**Background**

Builders of humanoid robots fit their own flat brushless motors to elbow and neck joints, and need a compact coaxial reducer to go with them. We are a specialist gear maker supplying such builders to order, and they receive the reducer without a motor.

**Goals**

- Reduce 23.5 to 1, with 10 N m rated and 30 N m peak at the output and up to 4,000 rpm at the input.
- Let the limb drive the motor backwards when the power is off.
- Keep free play at the output under 20 minutes of arc.
- Carry the limb with no other bearing: 4 kg at 250 mm in use. Survive, one at a time, 120 N at 250 mm along the joint axis, and 500 N along or across the axis at the output face.
- Let the customer fit and remove the motor without opening the gearing. Grease must stay in at any attitude, with or without the motor.

**Constraints**

- Length from the motor's face to the furthest point: 45 mm at most. Mass: 550 g at most.
- Motor: six M4 screws on a 64 mm circle, entering from the motor side; a plain 57 mm pilot up to 1.5 mm high; a 6 mm k5 shaft with a 2 x 2 key, ending 7.6 mm above the flange and running in its own bearings.
- Limb: six M3 screws on a 36 mm circle and a 27 mm H7 recess, 3 mm deep, its edge chamfered by 0.5 mm.
- Arm shell: a 60 mm H7 bore steadies the reducer from 12 to 27 mm above the motor's face.
- Case temperature: 0 to 70 °C, indoors, with some dust.
- Volume: 500 a year.
- We have a general precision machine and gear shop, with outside suppliers for castings, forgings, mouldings, sheet metal, heat treatment, coatings, bearings and seals.

## Design

**What the joint has to carry**

At 30 N m out, an ideal 23.5 to 1 train needs 1.28 N m in. With an estimated 94 per cent efficiency, that is about 1.4 N m. At 4,000 rpm in, the output turns at 170 rpm.

The limb is the harder load. A push of 120 N at 250 mm tilts the output with 30 N m, as much as the peak drive torque. So the output bearings are settled first and the gears are fitted between them.

**Two stages from one set of teeth**

Planetary gears keep motor and limb on one axis. A single planetary stage of 23.5 to 1 with a 100-tooth ring would need a sun of 100 / 22.5 = 4.4 teeth. Two stages are needed.

I make them equal: sun 26, planets 37, ring 100, module 0.5. Each stage gives 1 + 100/26 = 4.846, and both give 23.49. Sun plus ring is 126, which divides by three, so three planets stand evenly on a 15.75 mm radius. Equal stages also share a hob size and a ring broach, which matters at 500 a year. The low ratio per stage helps the limb drive the motor backwards.

In the second stage each pin carries 30,000 / (3 × 15.75) = 635 N, and each mesh half of that, 317 N. Over a 7 mm face, 317 / (7 × 0.5) = 91 MPa. With a form factor of about 3, tooth bending is near 270 MPa at peak; case-hardened 16MnCr5 endures about 300 even in the planets' reversed bending. The first stage carries 131 N a pin, so 3 mm planets are enough.

**A wide bearing base in a short unit**

The shell's 60 mm bore leaves room for thin-section bearings of 45 x 55 x 6 with 2.5 mm of steel round them. Two side by side in front of the gears have a base of 6 mm, and the tilt loads each with 30,000 / 6 = 5,000 N. They are rated for 2.4 kN. Spreading them in front of the gears adds about 13 mm to the unit and takes it past the 45 mm limit.

So one bearing sits in front of the second stage and one behind it, 13.6 mm apart. The couple falls to 30,000 / 13.6 = 2,206 N. The rear bearing costs little length, because the first carrier turns inside its journal.

The bearings stand back to back against two housing shoulders, which widens the effective base. A graded shim of 0.1 to 0.5 mm preloads them by 0.015 mm, about 300 N by estimate, so the limb has no free tilt. A pull on the output goes through the cage screws, the rear plate's flange and the rear bearing into the housing. Nothing has to retain the front outer ring.

**The housing is also the second ring**

An aluminium housing with a steel ring insert would be lighter. But over 50 K it outgrows a steel bearing by about 55 × 50 × 11.5e-6 = 0.032 mm, and the front seat grips by only 0.010 mm. I use toughened 42CrMo4 and cut the second ring's teeth directly between the bearing seats. The hollow flanks of a ring bring contact pressure to about half that at the sun, or 590 MPa at peak. Toughened flanks endure some 700, so the teeth need no hardening and stay round.

The first ring can't be cut in the housing, since the rear bearing has to pass through that space. It is a loose ring, held by four 2 x 4 mm pins. Each takes 4,900 / (4 × 27.4) = 45 N at peak.

**The cage round the second planets**

The output carrier has three legs between the planets. A rear plate is screwed to them and forms the rear journal. Three 7 mm posts keep the plate from shifting. The planet pins run into the carrier at their full 4 mm. Taken as bare cantilevers, they see 635 × 3.75 / 6.28 = 379 MPa, which is modest for hardened 100Cr6. The plate supports their far ends as load rises.

The second planets run on needle cages. A 4 x 10 ball bearing would put 5 × 635 / 7 = 454 N on a 1.6 mm ball, while the output bearings' 2.5 mm balls are rated for 5 × 2,400 / 32 = 375 N. In the first stage the same sum gives 94 N, against 375 × (1.6 / 2.5)² = 154 N for that ball, so ball bearings serve there.

Play in the second stage reaches the output undivided, so its planets' teeth are thinned by only 0.010 mm against 0.025 elsewhere. The second stage's teeth give 0.035 / 15.75 rad, or 7.6 minutes, and the first stage's give 10.9 / 4.846 = 2.3. Bearing clearance and the ring's keys bring the estimate to about 15.

**A motor that leaves without the grease**

The input sun is pressed and keyed onto the motor's shaft and has no bearing in the reducer. It goes in and out with the motor through a lip seal. Its teeth are 14 mm over the tips and the seal's track is 15 mm, so the teeth pass the lip. The bore is blind, so no grease follows the shaft. Until a motor is fitted, only the seal's lip holds the sun in place. When a motor comes off with its sun, the seal would stand open until a sun with its sleeve is put back.

So a plug comes loose in the box, with a 48 mm flange 2.2 mm thick and a 15 mm spigot 3.3 mm long. The lip's edge lies 2.3 mm in from the cover's face. Less a 0.5 mm lead, the spigot has its full size for 2.8 mm, so the lip grips it as it grips the sleeve, and it ends 0.3 mm short of the first planets. Two M2.5 x 4 screws hold it by the cover's puller holes, with 4 - 2.2 = 1.8 mm in their 2 mm of thread. The reducer is held motor side up while sun and plug change places. The model shows the sun in the seal; the plug and its screws aren't in it yet.

The aluminium cover lies 1.8 mm above the motor's face and the sun 2 mm, which clears a 1.5 mm pilot.

**Processes for 500 a year**

This volume doesn't repay forging or sintering tools, so most pieces are turned from bar or tube.

- Housing and first ring: toughened tube, turned, milled and broached. Every other bore in them is wider than the tooth roots, so the broach passes straight through.
- Suns and planets: turned, hobbed and case hardened, with bores and journals ground but not the flanks.
- Pins and seal sleeve: 100Cr6, turned, hardened and ground.
- Carriers, posts and rear plate: toughened 42CrMo4. The pin and post holes in output carrier and rear plate are reamed within a 0.015 mm zone, so any plate fits any carrier.
- Cover and plug: turned aluminium 6061-T6.
- Shim and snap ring: laser-cut spring steel. The small thrust washers are stamped.

Bearings, needle cages, lip seal, shim rings, ring keys, cage screws and the plug's screws are bought. The unit has no cables, hoses or sensors; those belong to the motor.

**Building and opening it**

The carrier, with front bearing, centre bearing, posts and pins, is pressed into the housing from the front. Everything else goes in from behind: second planets, meshed in full view, then shim, rear plate with its bearing, and screws. The first stage follows, then its ring and keys, grease, cover on sealant, and snap ring. The input sun goes last. The rear plate slides off its tenons if the shim must change, and two M2.5 holes let a puller draw the cover.

**Check against the brief**

- Ratio: met, 23.49.
- Rated and peak torque, and 4,000 rpm: to be tested; the stresses worked above leave room if the planets share evenly.
- Back-driving: to be tested.
- Free play under 20 minutes: to be tested, estimated at 15.
- 4 kg at 250 mm, and the 120 N and 500 N loads: to be tested. At 2,206 N against 2.4 kN the tilt case has little margin before the back-to-back base is counted; the ball load with preload has to be worked out before release.
- Length: met, 38.2 mm.
- Mass: met by estimate. I budgeted 430 g; the pieces as sized come to about 490 g, over my budget but under 550.
- Motor, limb and shell interfaces: met. M4 on 64 mm, 1.8 mm for the pilot, 7.6 mm for the shaft; M3 on 36 mm, pilot 27 h7 x 2.2 mm; drum 60 h7 from 10.5 to 30.5 mm.
- Motor exchange without opening the gearing: met.
- Grease retention: to be tested at every attitude with the motor fitted, with the sun left in the seal, and with the plug screwed on; missed while sun and plug change places, since the seal then stands open and the motor side has to face up. The buyer has yet to say whether that is allowed; if not, the seal needs a shutter.
- Dust and 0 to 70 °C: to be tested.
- 500 a year: not shown. The processes suit it, but the machine hours for ten units a week have to be added up.

These weak spots stay open:

- The centre bearing's two press fits alone hold the first stage endwise, and each first planet stays on its bearing by its bore alone. Their push-off force has to be measured at the loosest fits.
- The second planets' bores, on which the needles run, have about 0.11 mm of hard case, where bearing practice asks for 0.3; a deeper case would harden the small teeth through, so the bore has to be cased deeper with the teeth masked.
- The second planets clear the rear bearing by only about 0.15 mm after preloading; the rings' width tolerances must be set against that.
- Three of the six limb threads run into the post holes and have 5 mm of thread, not 6.
- The M4 threads have 1 mm of lug on either side. A tightening test has to cover these and the limb's threads.

design.py (build123d, millimetres) builds the pieces and their assembly, and ends with product, the parts list, where each made piece names the folder of its shop programs. Its other words: bodies: what moves as one, the first standing still; joins: how the copies of a body hold; joints: a tree, each at 0 in the pose drawn; flexible: thin and springy; couples: gears, screws, belts and cables; order: each copy with the way it comes from, and how far; show: about six seconds of the product at work; hosted: borne by the machine named in part_of; planet: wheels on a carrier; part_of: the larger machine; carries: the load of its use; yearly: how many are made in a year; spec: the ratings, loads, sizes and flows of such a product; tools: tool points with their payload; tolerances: datums, sizes and fits that matter, by piece. Part 1 of 2:

FILE: design.py
"""Two-stage planetary reducer for a humanoid joint: 23.5 to 1, laid out for 10 N m rated, 30 N m peak and 4,000 rpm in."""

import math

from build123d import *


# Gearing: both stages have the same numbers of teeth
MODULE = 0.5
PRESSURE_ANGLE = 20
SUN_TEETH = 26
PLANET_TEETH = 37
RING_TEETH = SUN_TEETH + 2 * PLANET_TEETH
PLANETS = 3
BACKLASH = 0.025  # off every tooth of the suns, the rings and the first planets
SECOND_BACKLASH = 0.01  # off every tooth of the second planets, whose play reaches the output undivided
SECOND_WIDTH = 7
ORBIT = MODULE * (SUN_TEETH + PLANET_TEETH) / 2
STAGE_RATIO = 1 + RING_TEETH / SUN_TEETH
SUN_TIP_D = MODULE * (SUN_TEETH + 2)
PLANET_TIP_D = MODULE * (PLANET_TEETH + 2)
RING_TIP_D = MODULE * (RING_TEETH - 2)

# Edges and fits
EDGE = 0.3  # lead-in and broken edge
SMALL_EDGE = 0.2
FINE_EDGE = 0.1
BLEND = 0.4  # at the foot of the drum and of the pilot
BEARING_PRESS = 0.006  # the second sun's stub k5; tight fits use up a bearing's clearance, hence C3, MC5 and MC6
PLANET_PRESS, CENTRE_PRESS = 0.01, 0.01  # the first planets' bores and the centre bearing's seat at their widest
TIGHT_BAND = 0.006  # those bores are ground to IT5 under their size, so that every bearing is tight in them
JOURNAL_PRESS, SEAT_PRESS = 0.012, 0.01  # both output journals k5, the front seat M6
SEAT_PLAY = 0.01  # the rear seat H6, so that the preload can draw its ring home
PRELOAD = 0.015  # of the output bearings, past the point where their end play is gone: about 300 N
PIN_PRESS, POST_PRESS, SPLINE_PRESS, SLEEVE_PRESS = 0.02, 0.025, 0.03, 0.02
HOLE_POSITION = 0.015  # the zone of each pin's and post's hole, in the output carrier and in the rear plate
POST_PLAY = 2 * HOLE_POSITION  # the posts' tenons slide into the rear plate with both zones used up
PIN_PLAY = 0.01  # the pins' tenons f6; a pin follows what is left of its holes' error with 70 N at most
SHAFT_PRESS = 0.012  # the input sun's bore N6 on a motor shaft k5: 2 N m by friction at the least
RING_PLAY = 0.02  # first ring g5
COVER_PLAY = 0.04  # f7
UNDERCUT_W = 1  # grinding relief
UNDERCUT_DEPTH = 0.2
DRILL_POINT = 140

# Ball bearings: bore, outside, width, inner ring's outside, outer ring's bore, ball, number of balls
OUTPUT_BEARING = (45, 55, 6, 48.7, 53, 2.5, 32)  # 6709-2RS; two, back to back, on either side of the second stage
PLANET_BEARING = (4, 10, 3, 6, 8, 1.6, 7)  # MR104, open
CENTRE_BEARING = (5, 10, 4, 6.4, 8.8, 1.2, 9)  # MR105-2RS
SEAL_T, SEAL_SUNK, SEAL_GAP, SEAL_GROOVE = 0.4, 0.15, 0.03, 0.15
JOURNAL_D, SEAT_D, BEARING_W = OUTPUT_BEARING[:3]
PIN_D, PLANET_SEAT_D, FIRST_WIDTH = PLANET_BEARING[:3]  # pins h5; the first planets are as wide as their bearings
STUB_D, CENTRE_SEAT_D, CENTRE_W = CENTRE_BEARING[:3]

# Housing
DRUM_D = 60  # h7
HOUSING_H = 30.5
BEARING_SUNK = 1.5
COLLAR_D, COLLAR_TOP, COLLAR_H = 62, 10.5, 1.4
NECK_D = 59
FLANGE_D, FLANGE_T = 61.5, 4.5
LUGS = 6
LUG_ANGLE = 30
LUG_W, LUG_TIP_D, LUG_ROOT_R, LUG_TIP_R = 6, 70, 1.6, 1.2
LUG_CIRCLE, LUG_THREAD = 64, 4  # M4
NOTCH_ANGLE, NOTCH_D, NOTCH_DEPTH = 157, 4, 1.1
NOTCH_L = 5
RELIEF_D, SEAL_RELIEF = 53, 0.2  # the shoulders touch the outer rings only
REAR_SUNK = 0.1  # the rear bearing under the legs' ends: the second planets clear it once the preload has taken up the end play
RECESS_D = 57  # H7, for a motor's plain pilot
MOTOR_PILOT_H, PILOT_CLEAR = 1.5, 0.3  # that pilot at its highest, and the room over it
SNAP_GROOVE_D, SNAP_GROOVE_W = 58.2, 0.9

# First ring: a piece of its own, since the rear bearing goes in before it
KEYS, KEY_CIRCLE, KEY_D, KEY_L = 4, 54.8, 2, 4  # ISO 2338 2 x 4, each half in the ring and half in the housing
KEY_ANGLE = 180 / RING_TEETH  # behind a tooth
KEY_FLOAT, RING_FLOAT = 0.3, 0.1  # a key may be 0.25 over its length
KEY_PLAY = 0.04  # so that all four keys drop in, with any ring in any housing
KEY_GROOVE_D = KEY_D + KEY_PLAY

# Output carrier, from its underside
SHOULDER_D, SHOULDER_T = 48, 1.5
BOSS_D, BOSS_H = 42, 5.5
PILOT_D, PILOT_H = 27, 2.2  # h7
BOLTS, BOLT_CIRCLE, BOLT_THREAD, BOLT_CORE = 6, 36, 3, 2.5  # M3
BOLT_SINK_D = 3.4
BOLT_TAP_DEPTH, BOLT_DRILL_DEPTH = 6, 6.8
WINDOW_IN_D, WINDOW_OUT_D, SPOKE_W, WINDOW_R = 18, 36, 5, 1.6
WINDOW_DEPTH = 5
WINDOW_STEP_D, WINDOW_STEP = 26, 1.2
BORE_D, BORE_DEPTH = 9.2, 5
LIP_D, LIP_T = 7.6, 1
NICK_D, NICK_CIRCLE, NICK_DEPTH, NICK_ANGLE = 1.5, 9, 2, 120
HOLLOW_D, HOLLOW_DEPTH = 24, 4.5  # under the centre bearing
POST_D, POST_CIRCLE, POST_ANGLE = 7, 36, 65
POST_LEAD, SCREW_LEAD = 51, 72  # a leg's post and screw stand this far past a planet
CAGE_TWIST = POST_ANGLE - POST_LEAD  # the planets stand this far past the bolts
LEG_D, LEG_BORE, POCKET_D = 44.8, 26, 20.5  # three legs are left between the planets' pockets
SHOULDER_TOP = BEARING_W + SHOULDER_T
FACE_TOP = SHOULDER_TOP + BOSS_H
PILOT_TOP = FACE_TOP + PILOT_H
POST_HOLE_DEPTH = FACE_TOP - WINDOW_DEPTH
CENTRE_SEAT_TOP = PILOT_TOP - BORE_DEPTH - LIP_T

# Planet pins, needle cages and washers
TENON_D, TENON_ROOT_R = 3.5, 0.2  # the ends of pins and posts in the rear plate and the first carrier
PIN_SET, PLATE_TENON_L, PIN_HOLE_DEPTH = 4.5, 2.8, 5.2  # output pin
PIN_SHORT = 0.05  # the legs space the rear plate, and the shoulders of pins and posts stay clear
NEEDLE_D, NEEDLES = 1.5, 8  # K 4 x 7 x 7
RACE_D = PIN_D + 2 * NEEDLE_D  # G6; its case, as thin as the teeth need, is five times as deep as the needles' greatest shear
WASHER_D, WASHER_BORE, WASHER_T = 10, 4.2, 0.2
SHIM_D, SHIM_BORE, SHIM_T = 6, 4.06, 0.5  # shim ring 4 x 6 x 0.5, which touches the inner ring only
END_FLOAT = 0.1  # of a second planet, whose faces are ground
FIRST_ROOM = FIRST_WIDTH + SHIM_T
SECOND_ROOM = SECOND_WIDTH + 2 * WASHER_T + END_FLOAT
HEAD_D, HEAD_T, TENON_L = 6, 0.5, 2.9  # headed pin; its head touches the inner ring only

# Cage of the second stage: its screws draw the two output bearings against the housing's shoulders
POST_TOP, POST_BORE, POST_FLOOR = 6.5, 5.5, 2
POST_FREE_D = 6.9  # inside the journal, which it must not swell
SCREW_D, SCREW_L, SCREW_HEAD_D, SCREW_KEY = 3, 8, 6.72, 2  # ISO 10642 M3 x 8
SCREW_CIRCLE, SCREW_CORE, SCREW_CLEAR, SCREW_SUNK = 33, 2.5, 3.4, 0.1
SCREW_TAP_DEPTH, SCREW_DRILL_DEPTH = 6, 7
PLATE_BORE, PLATE_T = 24, 2.7
SKIRT_BORE, SKIRT_FLANGE_T = 41.5, 0.8  # the rear plate's skirt is the rear journal, and the first carrier turns inside it
PRELOAD_SHIM_T = 0.5  # picked from 0.1 to 0.5, in steps of 0.01, to suit the measured pair of bearings; end play and narrow rings take a thinner one

# First carrier and the suns
CARRIER_GAP = 0.4
SUN_FLOAT = 0.3  # between the input sun and the second sun's pad
CARRIER_D, CARRIER_T = 40, 3
LIGHTENING_D, LIGHTENING_CIRCLE = 9, 26
SPLINE_D, SPLINE_BORE = 13, 12.3  # the second sun's topped teeth
SUN_SHORT = 0.2  # the second sun's teeth end this far under the output carrier
STUB_PROUD, CENTRE_HOLE_D = 0.6, 2
STUB_STEP_D, STUB_ROOT_R = 6.4, 0.8
PAD_D, PAD_H = 4, 0.2

# The input sun is pressed onto the motor's shaft, runs in the motor's bearings alone, and goes in and out with the motor
SHAFT_D, SHAFT_KEY_W, SHAFT_KEY_TOP = 6, 2, 4  # a motor shaft of 6 k5 with a key 2 x 2, DIN 6885; it ends 7.6 above the motor's flange
SUN_FLOOR, SUN_RELIEF_D, SUN_RELIEF_W = 0.8, 8.4, 1  # the bore is blind, so that no grease passes; broach and wheel run out in the relief
SUN_DRILL_D, SUN_DRILL_PAST = 5.5, 0.2  # the drill goes past the relief, so that the grooving tool clears the floor
SUN_SUNK, HUB_D = 2, 11.5
SLEEVE_D, LIP_SEAL_D, LIP_SEAL_W = 15, 21, 3  # lip seal G 15 x 21 x 3; the sun's teeth pass through it
SLEEVE_LEAD = 0.5
LIP_WALL, LIP_WEB, LIP_EDGE, LIP_TOP, LIP_SQUEEZE = 0.8, 0.9, 2, 2.5, 0.2  # the lip seal's section

# Input cover and its snap ring
COVER_RIM_T, COVER_WEB_D, COVER_BOSS_D = 1.2, 46, 47
COVER_BORE, COVER_LIP_T = 19, 0.3  # the lip seal's shoulder
PLANET_GAP, HEAD_RELIEF_D, HEAD_GAP = 0.3, 38.5, 0.4  # under the first planets, and round and under the pins' heads
PULLER_CIRCLE, PULLER_ANGLE, PULLER_THREAD, PULLER_CORE = 42, 90, 2.5, 2.05  # two blind M2.5 holes, to draw the cover by
PULLER_TAP_DEPTH, PULLER_DRILL_DEPTH = 2, 2.7
SNAP_T, SNAP_W, SNAP_GAP, SNAP_PRELOAD = 0.8, 2.2, 10, 0.3
SNAP_EYE_D, SNAP_EYE_CIRCLE, SNAP_LUG_D = 1.5, 53, 4  # for circlip pliers
SNAP_FREE_D = SNAP_GROOVE_D + SNAP_PRELOAD

# Heights above the motor face
Z_OUTPUT = HOUSING_H - BEARING_SUNK - BEARING_W
Z_POST = Z_OUTPUT - SECOND_ROOM
Z_SHOULDER = Z_POST - REAR_SUNK
Z_REAR = Z_SHOULDER - BEARING_W
Z_PLATE = Z_POST - PRELOAD_SHIM_T - PLATE_T
Z_CARRIER = Z_PLATE - CARRIER_GAP - CARRIER_T
Z_TEETH = Z_CARRIER - FIRST_ROOM
Z_COVER = MOTOR_PILOT_H + PILOT_CLEAR
Z_RING = Z_COVER + SNAP_T + COVER_RIM_T
Z_CENTRE = Z_OUTPUT + CENTRE_SEAT_TOP - CENTRE_W
SECOND_SUN_W = Z_OUTPUT - SUN_SHORT - Z_CARRIER
STUB_STEP_TOP = Z_CENTRE - Z_CARRIER
STUB_TOP = STUB_STEP_TOP + CENTRE_W + STUB_PROUD
SKIRT_SHOULDER = Z_REAR + PRELOAD - Z_PLATE
SKIRT_FOOT = Z_REAR - SKIRT_FLANGE_T - Z_PLATE
RING_H = Z_REAR - RING_FLOAT - Z_RING
RING_TEETH_TOP = Z_TEETH + FIRST_WIDTH + SMALL_EDGE - Z_RING
INPUT_SUN_L = Z_CARRIER - PAD_H - SUN_FLOAT - SUN_SUNK
HUB_L = Z_TEETH - PLANET_GAP - SUN_SUNK
COVER_H = Z_TEETH - PLANET_GAP - Z_COVER
COVER_FLOOR = Z_TEETH - HEAD_T - HEAD_GAP - Z_COVER

OUTPUT_ANGLE = 45
SECOND_ANGLE = OUTPUT_ANGLE + CAGE_TWIST
FIRST_ANGLE = SECOND_ANGLE * STAGE_RATIO
INPUT_ANGLE = FIRST_ANGLE * STAGE_RATIO

UP, DOWN = (0, 0, 1), (0, 0, -1)
ON_BASE = (Align.CENTER, Align.CENTER, Align.MIN)
UNDER_TOP = (Align.CENTER, Align.CENTER, Align.MAX)


def polar(radius, angle):
    return (radius * math.cos(math.radians(angle)), radius * math.sin(math.radians(angle)))


def half_section(*corners):
    """The half section of a turned piece, from corners (diameter, height), (diameter, height, chamfer) or (diameter, height, radius, "round")."""
    with BuildSketch(Plane.XZ) as section:
        Polygon(*[(c[0] / 2, c[1]) for c in corners], align=None)
        for d, z, size, *rounded in (c for c in corners if len(c) > 2):
            corner = section.vertices().sort_by_distance((d / 2, z, 0))[0]
            if rounded:
                fillet(corner, size)
            else:
                chamfer(corner, size)
    return section.sketch


def involute_outline(teeth, thicker, tip_d, root_d):
    """Involute spur teeth with round roots, one tooth centred on +x. thicker is added to each tooth at the pitch circle."""
    pitch = MODULE * teeth / 2
    base = pitch * math.cos(math.radians(PRESSURE_ANGLE))
    tip, root = tip_d / 2, root_d / 2
    foot = max(base, pitch - MODULE, root)

    def involute(radius):
        angle = math.acos(min(base / radius, 1))
        return math.tan(angle) - angle

    def half_angle(radius):
        return math.degrees((math.pi * MODULE / 2 + thicker) / (2 * pitch) + involute(pitch) - involute(radius))

    radii = (foot, 0.6 * foot + 0.4 * tip, tip)  # one arc follows the involute within 0.006
    step = 360 / teeth
    with BuildLine(mode=Mode.PRIVATE) as tooth:
        ThreePointArc(*[polar(r, -half_angle(r)) for r in radii])
        ThreePointArc(polar(tip, -half_angle(tip)), (tip, 0), polar(tip, half_angle(tip)))
        ThreePointArc(*[polar(r, half_angle(r)) for r in reversed(radii)])
        ThreePointArc(polar(foot, half_angle(foot)), polar(root, step / 2), polar(foot, step - half_angle(foot)))
    return Face(Wire([edge.rotate(Axis.Z, k * step) for k in range(teeth) for edge in tooth.edges()]))


def gear_outline(teeth, backlash=BACKLASH):
    return involute_outline(teeth, -backlash, MODULE * (teeth + 2), MODULE * (teeth - 2.5))


def ring_outline():
    """The opening inside a ring's teeth."""
    return involute_outline(RING_TEETH, BACKLASH, MODULE * (RING_TEETH + 2.5), RING_TIP_D)


def spline_outline():
    """The first carrier's opening for the second sun's topped teeth."""
    return involute_outline(SUN_TEETH, -BACKLASH, SPLINE_D, SPLINE_BORE)


def flange_outline():
    """The flange with its lugs."""
    with BuildSketch() as flange:
        Circle(FLANGE_D / 2)
        with PolarLocations(FLANGE_D / 2, LUGS, LUG_ANGLE):
            Rectangle(LUG_TIP_D - FLANGE_D + LUG_W, LUG_W)
        Circle(LUG_TIP_D / 2, mode=Mode.INTERSECT)
        for diameter, radius in ((FLANGE_D, LUG_ROOT_R), (LUG_TIP_D, LUG_TIP_R)):
            corners = [v for v in flange.vertices() if abs(math.hypot(v.X, v.Y) - diameter / 2) < 0.01 and abs(v.Y) > 0.01]
            fillet(corners, radius)
    return flange.sketch


def window_blank(inner_d, margin=0):
    """The room between the spoke on +x and the next one, with sharp corners, less a margin all round."""
    with BuildSketch() as window:
        Circle(WINDOW_OUT_D / 2 - margin)
        Circle(inner_d / 2 + margin, mode=Mode.SUBTRACT)
        Polygon((0, 0), polar(BOSS_D, 0), polar(BOSS_D, 360 / BOLTS), align=None, mode=Mode.INTERSECT)
        for angle in (0, 360 / BOLTS):
            Rectangle(BOSS_D, SPOKE_W + 2 * margin, rotation=angle, mode=Mode.SUBTRACT)
    return window.sketch


def window_outline(inner_d):
    with BuildSketch() as window:
        add(window_blank(inner_d))
        fillet(window.vertices(), WINDOW_R)
    return window.sketch


def point_height(diameter):
    return diameter / 2 / math.tan(math.radians(DRILL_POINT / 2))


def make_housing():
    """The second stage's ring teeth lie between the two bearing seats; its shoulders hold the output both ways."""
    groove_top = Z_COVER + SNAP_T
    front_d, rear_d, undercut_d = SEAT_D - SEAT_PRESS, SEAT_D + SEAT_PLAY, SEAT_D + 2 * UNDERCUT_DEPTH
    with BuildPart() as housing:
        extrude(flange_outline(), FLANGE_T)
        chamfer(housing.faces().sort_by(Axis.Z)[0].edges(), SMALL_EDGE)
        revolve(half_section((LUG_TIP_D - 2 * EDGE, FLANGE_T), (LUG_TIP_D + 2 * EDGE, FLANGE_T - 2 * EDGE), (LUG_TIP_D + 2 * EDGE, FLANGE_T)), Axis.Z, mode=Mode.SUBTRACT)
        revolve(half_section(
            (0, FLANGE_T), (NECK_D, FLANGE_T), (NECK_D, COLLAR_TOP - COLLAR_H), (COLLAR_D, COLLAR_TOP - COLLAR_H, SMALL_EDGE),
            (COLLAR_D, COLLAR_TOP, EDGE), (DRUM_D, COLLAR_TOP, BLEND, "round"), (DRUM_D, HOUSING_H, EDGE), (0, HOUSING_H)), Axis.Z)
        # motor recess with the snap ring's groove, rear seat, the ring's tip circle, front seat; each seat ends in an undercut
        revolve(half_section(
            (0, 0), (RECESS_D + 2 * EDGE, 0), (RECESS_D, EDGE), (RECESS_D, groove_top - SNAP_GROOVE_W),
            (SNAP_GROOVE_D, groove_top - SNAP_GROOVE_W), (SNAP_GROOVE_D, groove_top), (RECESS_D, groove_top), (RECESS_D, Z_RING),
            (rear_d, Z_RING, EDGE), (rear_d, Z_SHOULDER - UNDERCUT_W), (undercut_d, Z_SHOULDER - UNDERCUT_W), (undercut_d, Z_SHOULDER),
            (RELIEF_D, Z_SHOULDER), (RELIEF_D, Z_SHOULDER + SEAL_RELIEF), (RING_TIP_D, Z_SHOULDER + SEAL_RELIEF, EDGE),
            (RING_TIP_D, Z_OUTPUT - SEAL_RELIEF, EDGE), (RELIEF_D, Z_OUTPUT - SEAL_RELIEF), (RELIEF_D, Z_OUTPUT),
            (undercut_d, Z_OUTPUT), (undercut_d, Z_OUTPUT + UNDERCUT_W), (front_d, Z_OUTPUT + UNDERCUT_W),
            (front_d, HOUSING_H - EDGE), (front_d + 2 * EDGE, HOUSING_H), (0, HOUSING_H)), Axis.Z, mode=Mode.SUBTRACT)
        with PolarLocations(LUG_CIRCLE / 2, LUGS, LUG_ANGLE):
            Cylinder(LUG_THREAD / 2, FLANGE_T, align=ON_BASE, mode=Mode.SUBTRACT)
            Cone(LUG_THREAD / 2 + SMALL_EDGE, LUG_THREAD / 2, SMALL_EDGE, align=ON_BASE, mode=Mode.SUBTRACT)
        with Locations((*polar((DRUM_D + NOTCH_D) / 2 - NOTCH_DEPTH, NOTCH_ANGLE), HOUSING_H)):
            Cylinder(NOTCH_D / 2, NOTCH_L, align=UNDER_TOP, mode=Mode.SUBTRACT)
        with PolarLocations(KEY_CIRCLE / 2, KEYS, KEY_ANGLE):  # grooves for the first ring's keys
            Cylinder(KEY_GROOVE_D / 2, Z_RING + KEY_L + KEY_FLOAT, align=ON_BASE, mode=Mode.SUBTRACT)
        extrude(ring_outline(), HOUSING_H, UP, mode=Mode.SUBTRACT)  # ring teeth
    return housing.part


def make_first_ring():
    """It lies between the cover and the rear bearing's outer ring, and four pins key it to the housing."""
    outside_d = SEAT_D + SEAT_PLAY - RING_PLAY
    with BuildPart() as ring:
        revolve(half_section(
            (RING_TIP_D, 0), (outside_d, 0, SMALL_EDGE), (outside_d, RING_H, EDGE), (RELIEF_D, RING_H),
            (RELIEF_D, RING_TEETH_TOP), (RING_TIP_D, RING_TEETH_TOP, EDGE)), Axis.Z)
        with PolarLocations(KEY_CIRCLE / 2, KEYS, KEY_ANGLE):
            Cylinder(KEY_GROOVE_D / 2, KEY_L + KEY_FLOAT, align=ON_BASE, mode=Mode.SUBTRACT)
        extrude(ring_outline(), RING_H, UP, mode=Mode.SUBTRACT)
    return ring.part


def make_ring_key():
    with BuildPart() as key:
        revolve(half_section((0, 0), (KEY_D, 0, SMALL_EDGE), (KEY_D, KEY_L, SMALL_EDGE), (0, KEY_L)), Axis.Z)
    return key.part


def make_output_carrier():
    seat_d, journal_d = CENTRE_SEAT_D - CENTRE_PRESS, JOURNAL_D + JOURNAL_PRESS
    undercut_d = JOURNAL_D - 2 * UNDERCUT_DEPTH
    with BuildPart() as carrier:
        revolve(half_section(
            (HOLLOW_D, 0, EDGE), (LEG_BORE, 0), (LEG_BORE, -SECOND_ROOM, EDGE), (LEG_D, -SECOND_ROOM, EDGE), (LEG_D, FINE_EDGE),
            (journal_d, FINE_EDGE + EDGE), (journal_d, BEARING_W - UNDERCUT_W), (undercut_d, BEARING_W - UNDERCUT_W), (undercut_d, BEARING_W),
            (SHOULDER_D, BEARING_W), (SHOULDER_D, SHOULDER_TOP, EDGE), (BOSS_D, SHOULDER_TOP), (BOSS_D, FACE_TOP, EDGE),
            (PILOT_D, FACE_TOP, BLEND, "round"), (PILOT_D, PILOT_TOP, SMALL_EDGE), (BORE_D, PILOT_TOP, SMALL_EDGE), (BORE_D, PILOT_TOP - BORE_DEPTH),
            (LIP_D, PILOT_TOP - BORE_DEPTH, SMALL_EDGE), (LIP_D, CENTRE_SEAT_TOP), (seat_d, CENTRE_SEAT_TOP),
            (seat_d, HOLLOW_DEPTH, EDGE), (HOLLOW_D, HOLLOW_DEPTH)), Axis.Z)
        with PolarLocations(ORBIT, PLANETS, CAGE_TWIST):  # the planets' pockets
            Cylinder(POCKET_D / 2, SECOND_ROOM, align=UNDER_TOP, mode=Mode.SUBTRACT)
        # windows, deeper in their outer half
        for inner_d, depth in ((WINDOW_IN_D, WINDOW_DEPTH), (WINDOW_STEP_D, WINDOW_DEPTH + WINDOW_STEP)):
            window = window_outline(inner_d)
            with BuildSketch(Plane.XY.offset(FACE_TOP - depth)):
                with PolarLocations(0, BOLTS):
                    add(window)
            extrude(amount=depth + PILOT_H, mode=Mode.SUBTRACT)
        with Locations((0, 0, PILOT_TOP)), PolarLocations(NICK_CIRCLE / 2, 2, NICK_ANGLE):
            Cylinder(NICK_D / 2, NICK_DEPTH, align=UNDER_TOP, mode=Mode.SUBTRACT)
        # tapped holes for the limb
        with Locations((0, 0, FACE_TOP)), PolarLocations(BOLT_CIRCLE / 2, BOLTS):
            Cylinder(BOLT_THREAD / 2, BOLT_TAP_DEPTH, align=UNDER_TOP, mode=Mode.SUBTRACT)
            Cylinder(BOLT_CORE / 2, BOLT_DRILL_DEPTH, align=UNDER_TOP, mode=Mode.SUBTRACT)
            Cone(BOLT_THREAD / 2, BOLT_SINK_D / 2, (BOLT_SINK_D - BOLT_THREAD) / 2, align=UNDER_TOP, mode=Mode.SUBTRACT)
            with Locations((0, 0, -BOLT_DRILL_DEPTH)):
                Cone(0, BOLT_CORE / 2, point_height(BOLT_CORE), align=UNDER_TOP, mode=Mode.SUBTRACT)
        # the posts' holes open at the foot of the boss and in a corner of every other window
        with Locations((0, 0, -SECOND_ROOM)), PolarLocations(POST_CIRCLE / 2, PLANETS, POST_ANGLE):
            Cylinder(POST_D / 2, SECOND_ROOM + POST_HOLE_DEPTH, align=ON_BASE, mode=Mode.SUBTRACT)
            Cone(POST_D / 2 + SMALL_EDGE, POST_D / 2, SMALL_EDGE, align=ON_BASE, mode=Mode.SUBTRACT)
        with Locations((0, 0, -SECOND_ROOM)), PolarLocations(SCREW_CIRCLE / 2, PLANETS, CAGE_TWIST + SCREW_LEAD):  # tapped for the cage screws
            Cylinder(SCREW_D / 2, SCREW_TAP_DEPTH, align=ON_BASE, mode=Mode.SUBTRACT)
            Cylinder(SCREW_CORE / 2, SCREW_DRILL_DEPTH, align=ON_BASE, mode=Mode.SUBTRACT)
            Cone(SCREW_D / 2 + SMALL_EDGE, SCREW_D / 2, SMALL_EDGE, align=ON_BASE, mode=Mode.SUBTRACT)
            with Locations((0, 0, SCREW_DRILL_DEPTH)):
                Cone(SCREW_CORE / 2, 0, point_height(SCREW_CORE), align=ON_BASE, mode=Mode.SUBTRACT)
        with PolarLocations(ORBIT, PLANETS, CAGE_TWIST):  # planet pins' holes
            Cylinder((PIN_D - PIN_PRESS) / 2, PIN_HOLE_DEPTH, align=ON_BASE, mode=Mode.SUBTRACT)
            Cone(PIN_D / 2 + FINE_EDGE, PIN_D / 2 - FINE_EDGE, 2 * FINE_EDGE, align=ON_BASE, mode=Mode.SUBTRACT)
            with Locations((0, 0, PIN_HOLE_DEPTH)):
                Cone((PIN_D - PIN_PRESS) / 2, 0, point_height(PIN_D), align=ON_BASE, mode=Mode.SUBTRACT)
    return carrier.part


def make_cage_post():
    """A stepped dowel, pressed into a leg and sliding in the rear plate: it keeps the plate from shifting or turning, and shuts the hole against grease."""
    top, tenon_d, shank_d = SECOND_ROOM + POST_TOP, TENON_D - POST_PLAY, POST_D + POST_PRESS
    with BuildPart() as post:
        revolve(half_section(
            (0, -PLATE_TENON_L), (tenon_d, -PLATE_TENON_L, EDGE), (tenon_d, PIN_SHORT, TENON_ROOT_R, "round"), (shank_d, PIN_SHORT, SMALL_EDGE),
            (shank_d, SECOND_ROOM - 2 * UNDERCUT_W), (POST_FREE_D, SECOND_ROOM - UNDERCUT_W), (POST_FREE_D, top, SMALL_EDGE),
            (POST_BORE, top), (POST_BORE, POST_FLOOR + point_height(POST_BORE)), (0, POST_FLOOR)), Axis.Z)
    return post.part


def make_output_pin():
    """It runs into the carrier at its full size, with no step where it bends most; its shoulder lies over the rear plate, so it can't walk out."""
    tenon_d, top = TENON_D - PIN_PLAY, SECOND_ROOM + PIN_SET
    with BuildPart() as pin:
        revolve(half_section(
            (0, -PLATE_TENON_L), (tenon_d, -PLATE_TENON_L, EDGE), (tenon_d, PIN_SHORT, TENON_ROOT_R, "round"), (PIN_D, PIN_SHORT),
            (PIN_D, top, EDGE), (0, top)), Axis.Z)
    return pin.part


def key_places():
    return [polar(KEY_CIRCLE / 2, KEY_ANGLE + k * 360 / KEYS) for k in range(KEYS)]


def tenon_places():
    """The pins and posts, as the rear plate and its shim have them."""
    return [polar(ORBIT, a) for a in stations(0)] + [polar(POST_CIRCLE / 2, a) for a in stations(POST_LEAD)]


def screw_places():
    return [polar(SCREW_CIRCLE / 2, a) for a in stations(SCREW_LEAD)]


def make_rear_plate():
    """Its flange lies under the rear bearing's inner ring, so that the cage screws hold the output in the housing."""
    sink = SCREW_HEAD_D / 2 + SCREW_SUNK
    journal_d, undercut_d, undercut_top = JOURNAL_D + JOURNAL_PRESS, JOURNAL_D - 2 * UNDERCUT_DEPTH, SKIRT_SHOULDER + UNDERCUT_W
    with BuildPart() as plate:
        revolve(half_section(
            (PLATE_BORE, 0, SMALL_EDGE), (SKIRT_BORE, 0), (SKIRT_BORE, SKIRT_FOOT, EDGE), (SHOULDER_D, SKIRT_FOOT, SMALL_EDGE), (SHOULDER_D, SKIRT_SHOULDER),
            (undercut_d, SKIRT_SHOULDER), (undercut_d, undercut_top), (journal_d, undercut_top), (journal_d, PLATE_T, EDGE), (PLATE_BORE, PLATE_T, SMALL_EDGE)), Axis.Z)
        with Locations(*tenon_places()):
            Cylinder(TENON_D / 2, PLATE_T, align=ON_BASE, mode=Mode.SUBTRACT)
            with Locations((0, 0, PLATE_T)):
                Cone(TENON_D / 2, TENON_D / 2 + SMALL_EDGE, SMALL_EDGE, align=UNDER_TOP, mode=Mode.SUBTRACT)
        with Locations(*screw_places()):
            Cylinder(SCREW_CLEAR / 2, PLATE_T, align=ON_BASE, mode=Mode.SUBTRACT)
            Cone(sink, SCREW_CLEAR / 2, sink - SCREW_CLEAR / 2, align=ON_BASE, mode=Mode.SUBTRACT)
    return plate.part


def make_preload_shim():
    """Between the legs and the rear plate: its thickness sets the output bearings' preload."""
    with BuildPart() as shim:
        with BuildSketch():
            Circle(LEG_D / 2)
            Circle(PLATE_BORE / 2, mode=Mode.SUBTRACT)
            with Locations(*tenon_places()):
                Circle(WASHER_BORE / 2, mode=Mode.SUBTRACT)
            with Locations(*screw_places()):
                Circle(SCREW_CLEAR / 2, mode=Mode.SUBTRACT)
        extrude(amount=PRELOAD_SHIM_T)
    return shim.part


def planet(width, bore, backlash):
    with BuildPart() as gear:
        revolve(half_section((bore, 0, EDGE), (PLANET_TIP_D, 0, EDGE), (PLANET_TIP_D, width, EDGE), (bore, width, EDGE)), Axis.Z)
        extrude(gear_outline(PLANET_TEETH, backlash), width, UP, mode=Mode.INTERSECT)
    return gear.part


def make_first_planet():
    return planet(FIRST_WIDTH, PLANET_SEAT_D - PLANET_PRESS, BACKLASH)


def make_second_planet():
    return planet(SECOND_WIDTH, RACE_D, SECOND_BACKLASH)


def make_second_sun():
    """Its lower teeth are topped to a spline, and the step in them stops the first carrier."""
    tip_d, stub_d, spline_d = SUN_TIP_D, STUB_D + BEARING_PRESS, SPLINE_D + SPLINE_PRESS
    centre_depth = CENTRE_HOLE_D / 2 / math.tan(math.radians(30))
    with BuildPart() as sun:
        revolve(half_section(
            (0, centre_depth - PAD_H), (CENTRE_HOLE_D, -PAD_H), (PAD_D, -PAD_H), (PAD_D + 2 * PAD_H, 0),
            (spline_d, 0, EDGE), (spline_d, CARRIER_T), (tip_d, CARRIER_T), (tip_d, SECOND_SUN_W, EDGE),
            (STUB_STEP_D, SECOND_SUN_W), (STUB_STEP_D, STUB_STEP_TOP), (stub_d, STUB_STEP_TOP), (stub_d, STUB_TOP, EDGE),
            (CENTRE_HOLE_D, STUB_TOP), (0, STUB_TOP - centre_depth)), Axis.Z)
        fillet(sun.edges().filter_by_position(Axis.Z, SECOND_SUN_W - FINE_EDGE, SECOND_SUN_W + FINE_EDGE).sort_by(SortBy.RADIUS)[0], STUB_ROOT_R)
        extrude(gear_outline(SUN_TEETH), STUB_TOP, UP, both=True, mode=Mode.INTERSECT)
    return sun.part


def make_first_carrier():
    with BuildPart() as carrier:
        revolve(half_section((SPLINE_BORE, 0), (CARRIER_D, 0, SMALL_EDGE), (CARRIER_D, CARRIER_T, SMALL_EDGE), (SPLINE_BORE, CARRIER_T, EDGE)), Axis.Z)
        with PolarLocations(ORBIT, PLANETS):
            Cylinder(TENON_D / 2, CARRIER_T, align=ON_BASE, mode=Mode.SUBTRACT)
            Cone(TENON_D / 2 + FINE_EDGE, TENON_D / 2, FINE_EDGE, align=ON_BASE, mode=Mode.SUBTRACT)
        with PolarLocations(LIGHTENING_CIRCLE / 2, PLANETS, 180 / PLANETS):
            Cylinder(LIGHTENING_D / 2, CARRIER_T, align=ON_BASE, mode=Mode.SUBTRACT)
        extrude(spline_outline(), CARRIER_T, UP, mode=Mode.SUBTRACT)
    return carrier.part


def make_headed_pin():
    tenon_d, top = TENON_D + PIN_PRESS, FIRST_ROOM + TENON_L
    with BuildPart() as pin:
        revolve(half_section(
            (0, -HEAD_T), (HEAD_D, -HEAD_T, FINE_EDGE), (HEAD_D, 0), (PIN_D, 0), (PIN_D, FIRST_ROOM),
            (tenon_d, FIRST_ROOM), (tenon_d, top, EDGE), (0, top)), Axis.Z)
    return pin.part


def make_input_sun():
    tip_d, hub_d, bore = SUN_TIP_D, HUB_D + SLEEVE_PRESS, SHAFT_D - SHAFT_PRESS
    floor = INPUT_SUN_L - SUN_FLOOR
    with BuildPart() as sun:
        revolve(half_section(
            (bore, 0, EDGE), (hub_d, 0, EDGE), (hub_d, HUB_L), (tip_d, HUB_L, EDGE), (tip_d, INPUT_SUN_L, EDGE), (0, INPUT_SUN_L),
            (0, floor + SUN_DRILL_PAST), (SUN_DRILL_D, floor + SUN_DRILL_PAST), (SUN_DRILL_D, floor),
            (SUN_RELIEF_D, floor), (SUN_RELIEF_D, floor - SUN_RELIEF_W), (bore, floor - SUN_RELIEF_W)), Axis.Z)
        extrude(gear_outline(SUN_TEETH), INPUT_SUN_L, UP, mode=Mode.INTERSECT)
        Box(SHAFT_KEY_TOP, SHAFT_KEY_W, floor - SUN_RELIEF_W / 2, align=(Align.MIN, Align.CENTER, Align.MIN), mode=Mode.SUBTRACT)
    return sun.part


def make_seal_sleeve():
    """The lip seal's track. It is wider than the sun's teeth, so it is pressed on after they are hobbed."""
    with BuildPart() as sleeve:
        revolve(half_section(
            (HUB_D, 0), (SLEEVE_D, 0, SMALL_EDGE), (SLEEVE_D, HUB_L - SLEEVE_LEAD), (SLEEVE_D - 2 * EDGE, HUB_L), (HUB_D, HUB_L, EDGE)), Axis.Z)
    return sleeve.part


def make_lip_seal():
    """A rubber-covered steel cup with one lip, which points at the grease; its outside is drawn as it sits."""
    heel_d, cup_d = SLEEVE_D + 2 * LIP_WEB, LIP_SEAL_D - 2 * LIP_WALL
    with BuildPart() as seal:
        revolve(half_section(
            (heel_d, 0), (LIP_SEAL_D, 0, EDGE), (LIP_SEAL_D, LIP_SEAL_W), (cup_d, LIP_SEAL_W), (cup_d, LIP_WEB),
            (heel_d + EDGE, LIP_WEB), (SLEEVE_D + LIP_WEB, LIP_TOP), (SLEEVE_D - LIP_SQUEEZE, LIP_EDGE)), Axis.Z)
    return seal.part


def make_input_cover():
    outside_d, rim_top = RECESS_D - COVER_PLAY, SNAP_T + COVER_RIM_T
    with BuildPart() as cover:
        revolve(half_section(
            (COVER_BORE, 0), (COVER_WEB_D, 0, SMALL_EDGE), (COVER_WEB_D, SNAP_T), (outside_d, SNAP_T), (outside_d, rim_top, EDGE),
            (COVER_BOSS_D, rim_top), (COVER_BOSS_D, COVER_H, SMALL_EDGE), (HEAD_RELIEF_D, COVER_H, SMALL_EDGE), (HEAD_RELIEF_D, COVER_FLOOR),
            (LIP_SEAL_D, COVER_FLOOR, EDGE), (LIP_SEAL_D, COVER_LIP_T), (COVER_BORE, COVER_LIP_T)), Axis.Z)
        with PolarLocations(PULLER_CIRCLE / 2, 2, PULLER_ANGLE):
            Cylinder(PULLER_THREAD / 2, PULLER_TAP_DEPTH, align=ON_BASE, mode=Mode.SUBTRACT)
            Cylinder(PULLER_CORE / 2, PULLER_DRILL_DEPTH, align=ON_BASE, mode=Mode.SUBTRACT)
            Cone(PULLER_THREAD / 2 + FINE_EDGE, PULLER_THREAD / 2, FINE_EDGE, align=ON_BASE, mode=Mode.SUBTRACT)
    return cover.part


def flat_ring(outside, bore, thickness):
    with BuildPart() as ring:
        with BuildSketch():
            Circle(outside / 2)
            Circle(bore / 2, mode=Mode.SUBTRACT)
        extrude(amount=thickness)
    return ring.part


def make_thrust_washer():
    return flat_ring(WASHER_D, WASHER_BORE, WASHER_T)


def make_shim_ring():
    return flat_ring(SHIM_D, SHIM_BORE, SHIM_T)


def snap_eyes():
    angle = math.degrees(math.asin((SNAP_GAP + SNAP_LUG_D) / SNAP_EYE_CIRCLE))
    return [polar(SNAP_EYE_CIRCLE / 2, side * angle) for side in (1, -1)]


def make_snap_ring():
    """At its free size, which is larger than its groove, so that it presses on the groove's floor."""
    with BuildPart() as ring:
        with BuildSketch() as flat:
            Circle(SNAP_FREE_D / 2)
            Circle(SNAP_FREE_D / 2 - SNAP_W, mode=Mode.SUBTRACT)
            Rectangle(SNAP_FREE_D, SNAP_GAP + SNAP_LUG_D / 2, align=(Align.MIN, Align.CENTER), mode=Mode.SUBTRACT)
            with Locations(*snap_eyes()):
                Circle(SNAP_LUG_D / 2)
                Circle(SNAP_EYE_D / 2, mode=Mode.SUBTRACT)
            fillet(flat.vertices().group_by(lambda v: round(math.hypot(v.X, v.Y), 2))[-1], SNAP_T / 2)
        extrude(amount=SNAP_T)
    return ring.part


def make_cage_screw():
    with BuildPart() as screw:
        revolve(half_section((0, 0), (SCREW_HEAD_D, 0), (SCREW_D, (SCREW_D - SCREW_HEAD_D) / 2), (SCREW_D, -SCREW_L, EDGE), (0, -SCREW_L)), Axis.Z)
        with BuildSketch():
            RegularPolygon(SCREW_KEY / 2, 6, major_radius=False)
        extrude(amount=-0.75 * SCREW_KEY, mode=Mode.SUBTRACT)
    return screw.part


def make_needle_cage():
    middle = (PIN_D + NEEDLE_D) / 2
    with BuildPart() as cage:
        with BuildSketch():
            Circle(middle + NEEDLE_D / 4)
            Circle(middle - NEEDLE_D / 4, mode=Mode.SUBTRACT)
        extrude(amount=SECOND_WIDTH / 2 - FINE_EDGE, both=True)
        with PolarLocations(middle, NEEDLES):
            Cylinder(NEEDLE_D / 2 - 0.005, SECOND_WIDTH - NEEDLE_D)
    return cage.part


def bearing_ring(bearing, outer, sealed=True):
    bore, outside, width, inner_land, outer_land, ball, _ = bearing
    edge = EDGE if bore > 10 else FINE_EDGE
    if outer:
        corners = [(outer_land, 0), (outside, 0, edge), (outside, width, edge), (outer_land, width)]
    else:
        corners = [(bore, 0, edge), (inner_land, 0), (inner_land, width), (bore, width, edge)]
    with BuildPart() as ring:
        revolve(half_section(*corners), Axis.Z)
        with Locations((0, 0, width / 2)):
            Torus((inner_land + outer_land) / 4, 0.51 * ball, mode=Mode.SUBTRACT)
        if outer and sealed:
            with Locations(*seal_places(0, width)):
                Cylinder(outer_land / 2 + SEAL_GROOVE, SEAL_T, align=ON_BASE, mode=Mode.SUBTRACT)
    return ring.part


def bearing_balls(bearing):
    _, _, width, inner_land, outer_land, ball, count = bearing
    middle = (inner_land + outer_land) / 4
    with BuildPart() as balls:
        with BuildSketch(Plane.XY.offset(width / 2)):
            Circle(middle + ball / 5)
            Circle(middle - ball / 5, mode=Mode.SUBTRACT)
        extrude(amount=ball / 8, both=True)
        with Locations((0, 0, width / 2)), PolarLocations(middle, count):
            Sphere(ball / 2, rotation=(0, 90, 0))
    return balls.part


def bearing_seal(bearing):
    with BuildPart() as seal:
        with BuildSketch():
            Circle(bearing[4] / 2 + SEAL_GROOVE)
            Circle(bearing[3] / 2 + SEAL_GAP, mode=Mode.SUBTRACT)
        extrude(amount=SEAL_T)
    return seal.part


def make_output_bearing_outer_ring():
    return bearing_ring(OUTPUT_BEARING, outer=True)


def make_output_bearing_inner_ring():
    return bearing_ring(OUTPUT_BEARING, outer=False)


def make_output_bearing_balls():
    return bearing_balls(OUTPUT_BEARING)


def make_output_bearing_seal():
    return bearing_seal(OUTPUT_BEARING)


def make_centre_bearing_outer_ring():
    return bearing_ring(CENTRE_BEARING, outer=True)


def make_centre_bearing_inner_ring():
    return bearing_ring(CENTRE_BEARING, outer=False)


def make_centre_bearing_balls():
    return bearing_balls(CENTRE_BEARING)


def make_centre_bearing_seal():
    return bearing_seal(CENTRE_BEARING)


def make_planet_bearing_outer_ring():
    return bearing_ring(PLANET_BEARING, outer=True, sealed=False)


def make_planet_bearing_inner_ring():
    return bearing_ring(PLANET_BEARING, outer=False)


def make_planet_bearing_balls():
    return bearing_balls(PLANET_BEARING)


def on_axis(z, angle=0):
    return Location((0, 0, z), (0, 0, angle))


def stations(angle):
    return [angle + k * 360 / PLANETS for k in range(PLANETS)]


def on_pins(angle, z):
    """A place on each planet's pin, turned as the planet has rolled in the ring."""
    return [Location((*polar(ORBIT, a), z), (0, 0, a * (1 - RING_TEETH / PLANET_TEETH))) for a in stations(angle)]


def on_legs(circle, lead, z, flip=0):
    return [Location((*polar(circle / 2, a), z), (flip, 0, 0)) for a in stations(SECOND_ANGLE + lead)]


def seal_places(z, width):
    return [on_axis(z + SEAL_SUNK), on_axis(z + width - SEAL_SUNK - SEAL_T)]

if __name__ == "__main__":
    post, pin, screw, headed_pin, washer = make_cage_post(), make_output_pin(), make_cage_screw(), make_headed_pin(), make_thrust_washer()
    first_planet, second_planet = make_first_planet(), make_second_planet()
    needle_cage, shim, key = make_needle_cage(), make_shim_ring(), make_ring_key()
    outer_ring, inner_ring, balls = make_planet_bearing_outer_ring(), make_planet_bearing_inner_ring(), make_planet_bearing_balls()
    output_outer_ring, output_inner_ring, output_balls = make_output_bearing_outer_ring(), make_output_bearing_inner_ring(), make_output_bearing_balls()
    output_seal, centre_seal = make_output_bearing_seal(), make_centre_bearing_seal()
    first_pins, output_seats = on_pins(FIRST_ANGLE, Z_TEETH), [on_axis(Z_OUTPUT), on_axis(Z_REAR)]
    assembly = Compound(children=[
        on_axis(0) * make_housing(),  # Housing-1
        on_axis(Z_OUTPUT, OUTPUT_ANGLE) * make_output_carrier(),  # Output carrier-1
        *[place * output_outer_ring for place in output_seats],  # Output bearing outer ring
        *[place * output_inner_ring for place in output_seats],  # Output bearing inner ring
        *[place * output_balls for place in output_seats],  # Output bearing balls
        *[place * side * output_seal for place in output_seats for side in seal_places(0, BEARING_W)],  # Output bearing seal
        on_axis(Z_CENTRE) * make_centre_bearing_outer_ring(),  # Centre bearing outer ring-1
        on_axis(Z_CENTRE) * make_centre_bearing_inner_ring(),  # Centre bearing inner ring-1
        on_axis(Z_CENTRE) * make_centre_bearing_balls(),  # Centre bearing balls-1
        *[place * centre_seal for place in seal_places(Z_CENTRE, CENTRE_W)],  # Centre bearing seal
        *[place * post for place in on_legs(POST_CIRCLE, POST_LEAD, Z_POST)],  # Cage post
        *[place * pin for place in on_pins(SECOND_ANGLE, Z_POST)],  # Output pin
        *[place * washer for place in on_pins(SECOND_ANGLE, Z_OUTPUT - WASHER_T)],  # Thrust washer
        *[place * needle_cage for place in on_pins(SECOND_ANGLE, Z_POST + SECOND_ROOM / 2)],  # Needle cage
        *[place * second_planet for place in on_pins(SECOND_ANGLE, Z_POST + WASHER_T + END_FLOAT / 2)],  # Second planet
        *[place * washer for place in on_pins(SECOND_ANGLE, Z_POST)],  # Thrust washer
        on_axis(Z_POST - PRELOAD_SHIM_T, SECOND_ANGLE) * make_preload_shim(),  # Preload shim-1
        on_axis(Z_PLATE, SECOND_ANGLE) * make_rear_plate(),  # Rear plate-1
        *[place * screw for place in on_legs(SCREW_CIRCLE, SCREW_LEAD, Z_PLATE + SCREW_SUNK, 180)],  # Cage screw
        on_axis(Z_CARRIER, FIRST_ANGLE) * make_second_sun(),  # Second sun-1
        on_axis(Z_CARRIER, FIRST_ANGLE) * make_first_carrier(),  # First carrier-1
        *[place * headed_pin for place in first_pins],  # Headed pin
        *[place * shim for place in on_pins(FIRST_ANGLE, Z_CARRIER - SHIM_T)],  # Shim ring
        *[place * first_planet for place in first_pins],  # First planet
        *[place * outer_ring for place in first_pins],  # Planet bearing outer ring
        *[place * inner_ring for place in first_pins],  # Planet bearing inner ring
        *[place * balls for place in first_pins],  # Planet bearing balls
        on_axis(Z_RING) * make_first_ring(),  # First ring-1
        *[Location((x, y, Z_RING)) * key for x, y in key_places()],  # Ring key
        on_axis(SUN_SUNK, INPUT_ANGLE) * make_input_sun(),  # Input sun-1
        on_axis(SUN_SUNK) * make_seal_sleeve(),  # Seal sleeve-1
        on_axis(Z_COVER + COVER_LIP_T) * make_lip_seal(),  # Lip seal-1
        on_axis(Z_COVER) * make_input_cover(),  # Input cover-1
        on_axis(Z_COVER) * make_snap_ring(),  # Snap ring-1
    ])


def copies(name, first=1, count=PLANETS):
    return [f"{name}-{k}" for k in range(first, first + count)]


def bearing_pieces(name, sold_as, grams):
    parts = (("outer ring", "bearing steel", "#c2c0b8 ground steel"), ("inner ring", "bearing steel", "#c2c0b8 ground steel"),
             ("balls", "bearing steel", "bright steel"), ("seal", "rubber NBR", "#2c3138 rubber"))
    return {f"{name} {part}": {"bought": sold_as, "material": material, "finish": finish, "grams": g} for (part, material, finish), g in zip(parts, grams)}


def outer_parts(name, k=1):
    seals = [] if name == "Planet bearing" else copies(f"{name} seal", 2 * k - 1, 2)
    return [f"{name} outer ring-{k}", f"{name} balls-{k}", *seals]


def all_parts(name, k=1):
    return [*outer_parts(name, k), f"{name} inner ring-{k}"]


def planet_joints(stage, carrier, angle, z):
    return [{"name": f"{stage} planet {k}", "type": "hinge", "on": carrier, "moves": f"{stage} planet {k}", "at": [*polar(ORBIT, a), z], "axis": UP}
            for k, a in enumerate(stations(angle), 1)]


def placed_holes(circle, angle, z):
    return [{"at": [*polar(circle / 2, a), z], "size": "H7", "position": HOLE_POSITION} for a in stations(angle)]


def tight_seat(diameter, z):
    return {"at": [diameter / 2, 0, z], "size": [-TIGHT_BAND, 0]}


EACH = range(1, PLANETS + 1)
RATIO = STAGE_RATIO**2
ROLL = -RING_TEETH / PLANET_TEETH  # a planet's turns on its pin for one turn of its carrier
LIMB_L, LIMB_PUSH = 250, 120  # a limb's length, and the push at its end at peak torque: three times its 4 kg

product = {
    "name": "Two-stage planetary reducer for a humanoid joint, 23.5 to 1",
    "yearly": 500,
    "part_of": "humanoid robot joint",
    "pieces": {
        "Housing": {"folder": "housing", "material": "alloy steel 42CrMo4", "finish": "#e0dfdc nickel"},
        "Output carrier": {"folder": "output_carrier", "material": "alloy steel 42CrMo4", "finish": "#323941 blackened steel"},
        "Cage post": {"folder": "cage_post", "material": "alloy steel 42CrMo4", "finish": "#323941 blackened steel"},
        "Output pin": {"folder": "output_pin", "material": "bearing steel 100Cr6", "finish": "ground steel"},
        "Rear plate": {"folder": "rear_plate", "material": "alloy steel 42CrMo4", "finish": "steel"},
        "Second planet": {"folder": "second_planet", "material": "case-hardening steel 16MnCr5", "finish": "ground steel"},
        "Second sun": {"folder": "second_sun", "material": "case-hardening steel 16MnCr5", "finish": "ground steel"},
        "First carrier": {"folder": "first_carrier", "material": "alloy steel 42CrMo4", "finish": "steel"},
        "Headed pin": {"folder": "headed_pin", "material": "bearing steel 100Cr6", "finish": "ground steel"},
        "First planet": {"folder": "first_planet", "material": "case-hardening steel 16MnCr5", "finish": "ground steel"},
        "Input sun": {"folder": "input_sun", "material": "case-hardening steel 16MnCr5", "finish": "ground steel"},
        "First ring": {"folder": "first_ring", "material": "alloy steel 42CrMo4", "finish": "steel"},
        "Seal sleeve": {"folder": "seal_sleeve", "material": "bearing steel 100Cr6", "finish": "ground steel"},
        "Preload shim": {"folder": "preload_shim", "material": "spring steel", "finish": "steel"},
        "Input cover": {"folder": "input_cover", "material": "aluminium 6061-T6", "finish": "aluminium"},
        "Thrust washer": {"folder": "thrust_washer", "material": "spring steel", "finish": "steel"},
        "Snap ring": {"folder": "snap_ring", "material": "spring steel", "finish": "blackened spring steel", "flexible": True},
        **bearing_pieces("Output bearing", "thin section ball bearing 6709-2RS C3, 45 x 55 x 6, 2.4 kN", (7.3, 12.4, 2.6, 0.3)),
        **bearing_pieces("Centre bearing", "miniature ball bearing MR105-2RS MC6, 5 x 10 x 4", (0.6, 0.4, 0.1, 0.02)),
        **bearing_pieces("Planet bearing", "miniature ball bearing MR104 MC5, open, 4 x 10 x 3", (0.55, 0.3, 0.15)),
        "Lip seal": {"bought": "rotary shaft seal G 15 x 21 x 3, NBR", "material": "rubber NBR", "finish": "black rubber", "grams": 1.3},
        "Needle cage": {"bought": "needle roller bearing, cage assembly K 4 x 7 x 7", "material": "bearing steel", "finish": "bright steel", "grams": 0.7},
        "Shim ring": {"bought": "shim ring 4 x 6 x 0.5, steel", "material": "steel strip, cold rolled", "finish": "steel", "grams": 0.06},
        "Cage screw": {"bought": "ISO10642 M3x8"},
        "Ring key": {"bought": "ISO2338 2x4"},
    },
    # Balls and needles orbit at about half their bearing's speed, and loose washers and rings may creep; each is listed with one neighbour
    "bodies": {
        "housing": ["Housing-1"],
        "output": ["Output carrier-1", *copies("Output bearing inner ring", 1, 2), *outer_parts("Centre bearing"), *copies("Cage post"), *copies("Output pin"),
                   "Preload shim-1", "Rear plate-1", *copies("Cage screw"), *copies("Thrust washer", 1, 6)],
        "first carrier": ["First carrier-1", "Second sun-1", "Centre bearing inner ring-1", *copies("Headed pin"), *copies("Shim ring"),
                          *copies("Planet bearing inner ring")],
        "input": ["Input sun-1", "Seal sleeve-1"],
        **{f"first planet {k}": [f"First planet-{k}", *outer_parts("Planet bearing", k)] for k in EACH},
        **{f"second planet {k}": [f"Second planet-{k}", f"Needle cage-{k}"] for k in EACH},
    },
    "joins": [
        ["Output bearing outer ring-1", "Housing-1", "press"],
        ["Output bearing inner ring-1", "Output carrier-1", "press"],
        ["Output bearing inner ring-2", "Rear plate-1", "press"],
        ["Centre bearing outer ring-1", "Output carrier-1", "press"],
        ["Centre bearing inner ring-1", "Second sun-1", "press"],
        ["Lip seal-1", "Input cover-1", "press"],
        ["Seal sleeve-1", "Input sun-1", "press"],
        ["Second sun-1", "First carrier-1", "press"],
        ["Input cover-1", "Housing-1", "glue"],  # a soft flange sealant, which keeps the grease in; the snap ring holds the cover
        ["Snap ring-1", "Housing-1", "snap"],
        *[[copy, "Output carrier-1", "press"] for copy in copies("Cage post") + copies("Output pin")],
        *[[copy, "First carrier-1", "press"] for copy in copies("Headed pin")],
        *[[f"Planet bearing outer ring-{k}", f"First planet-{k}", "press"] for k in EACH],
        *[[copy, "Output carrier-1", "glue"] for copy in copies("Cage screw")],  # medium thread locker, which a key undoes
    ],
    # The holes of pins and posts are placed from each piece's journal and one post's hole, so that any rear plate fits any carrier
    # The centre bearing's two fits alone hold the first stage endwise, and each first planet's bore alone holds it on its bearing
    "tolerances": {
        "Output carrier": {"general": "ISO 2768-mK", "features": [
            *placed_holes(2 * ORBIT, CAGE_TWIST, PIN_SET / 2), *placed_holes(POST_CIRCLE, POST_ANGLE, -SECOND_ROOM / 2),
            tight_seat(CENTRE_SEAT_D - CENTRE_PRESS, CENTRE_SEAT_TOP - CENTRE_W / 2)]},
        "Rear plate": {"general": "ISO 2768-mK", "features": placed_holes(2 * ORBIT, 0, PLATE_T / 2) + placed_holes(POST_CIRCLE, POST_LEAD, PLATE_T / 2)},
        "First planet": {"general": "ISO 2768-mK", "features": [tight_seat(PLANET_SEAT_D - PLANET_PRESS, FIRST_WIDTH / 2)]},
        "Second sun": {"general": "ISO 2768-mK", "features": [{"at": [(STUB_D + BEARING_PRESS) / 2, 0, STUB_STEP_TOP + CENTRE_W / 2], "size": "h5"}]},
    },
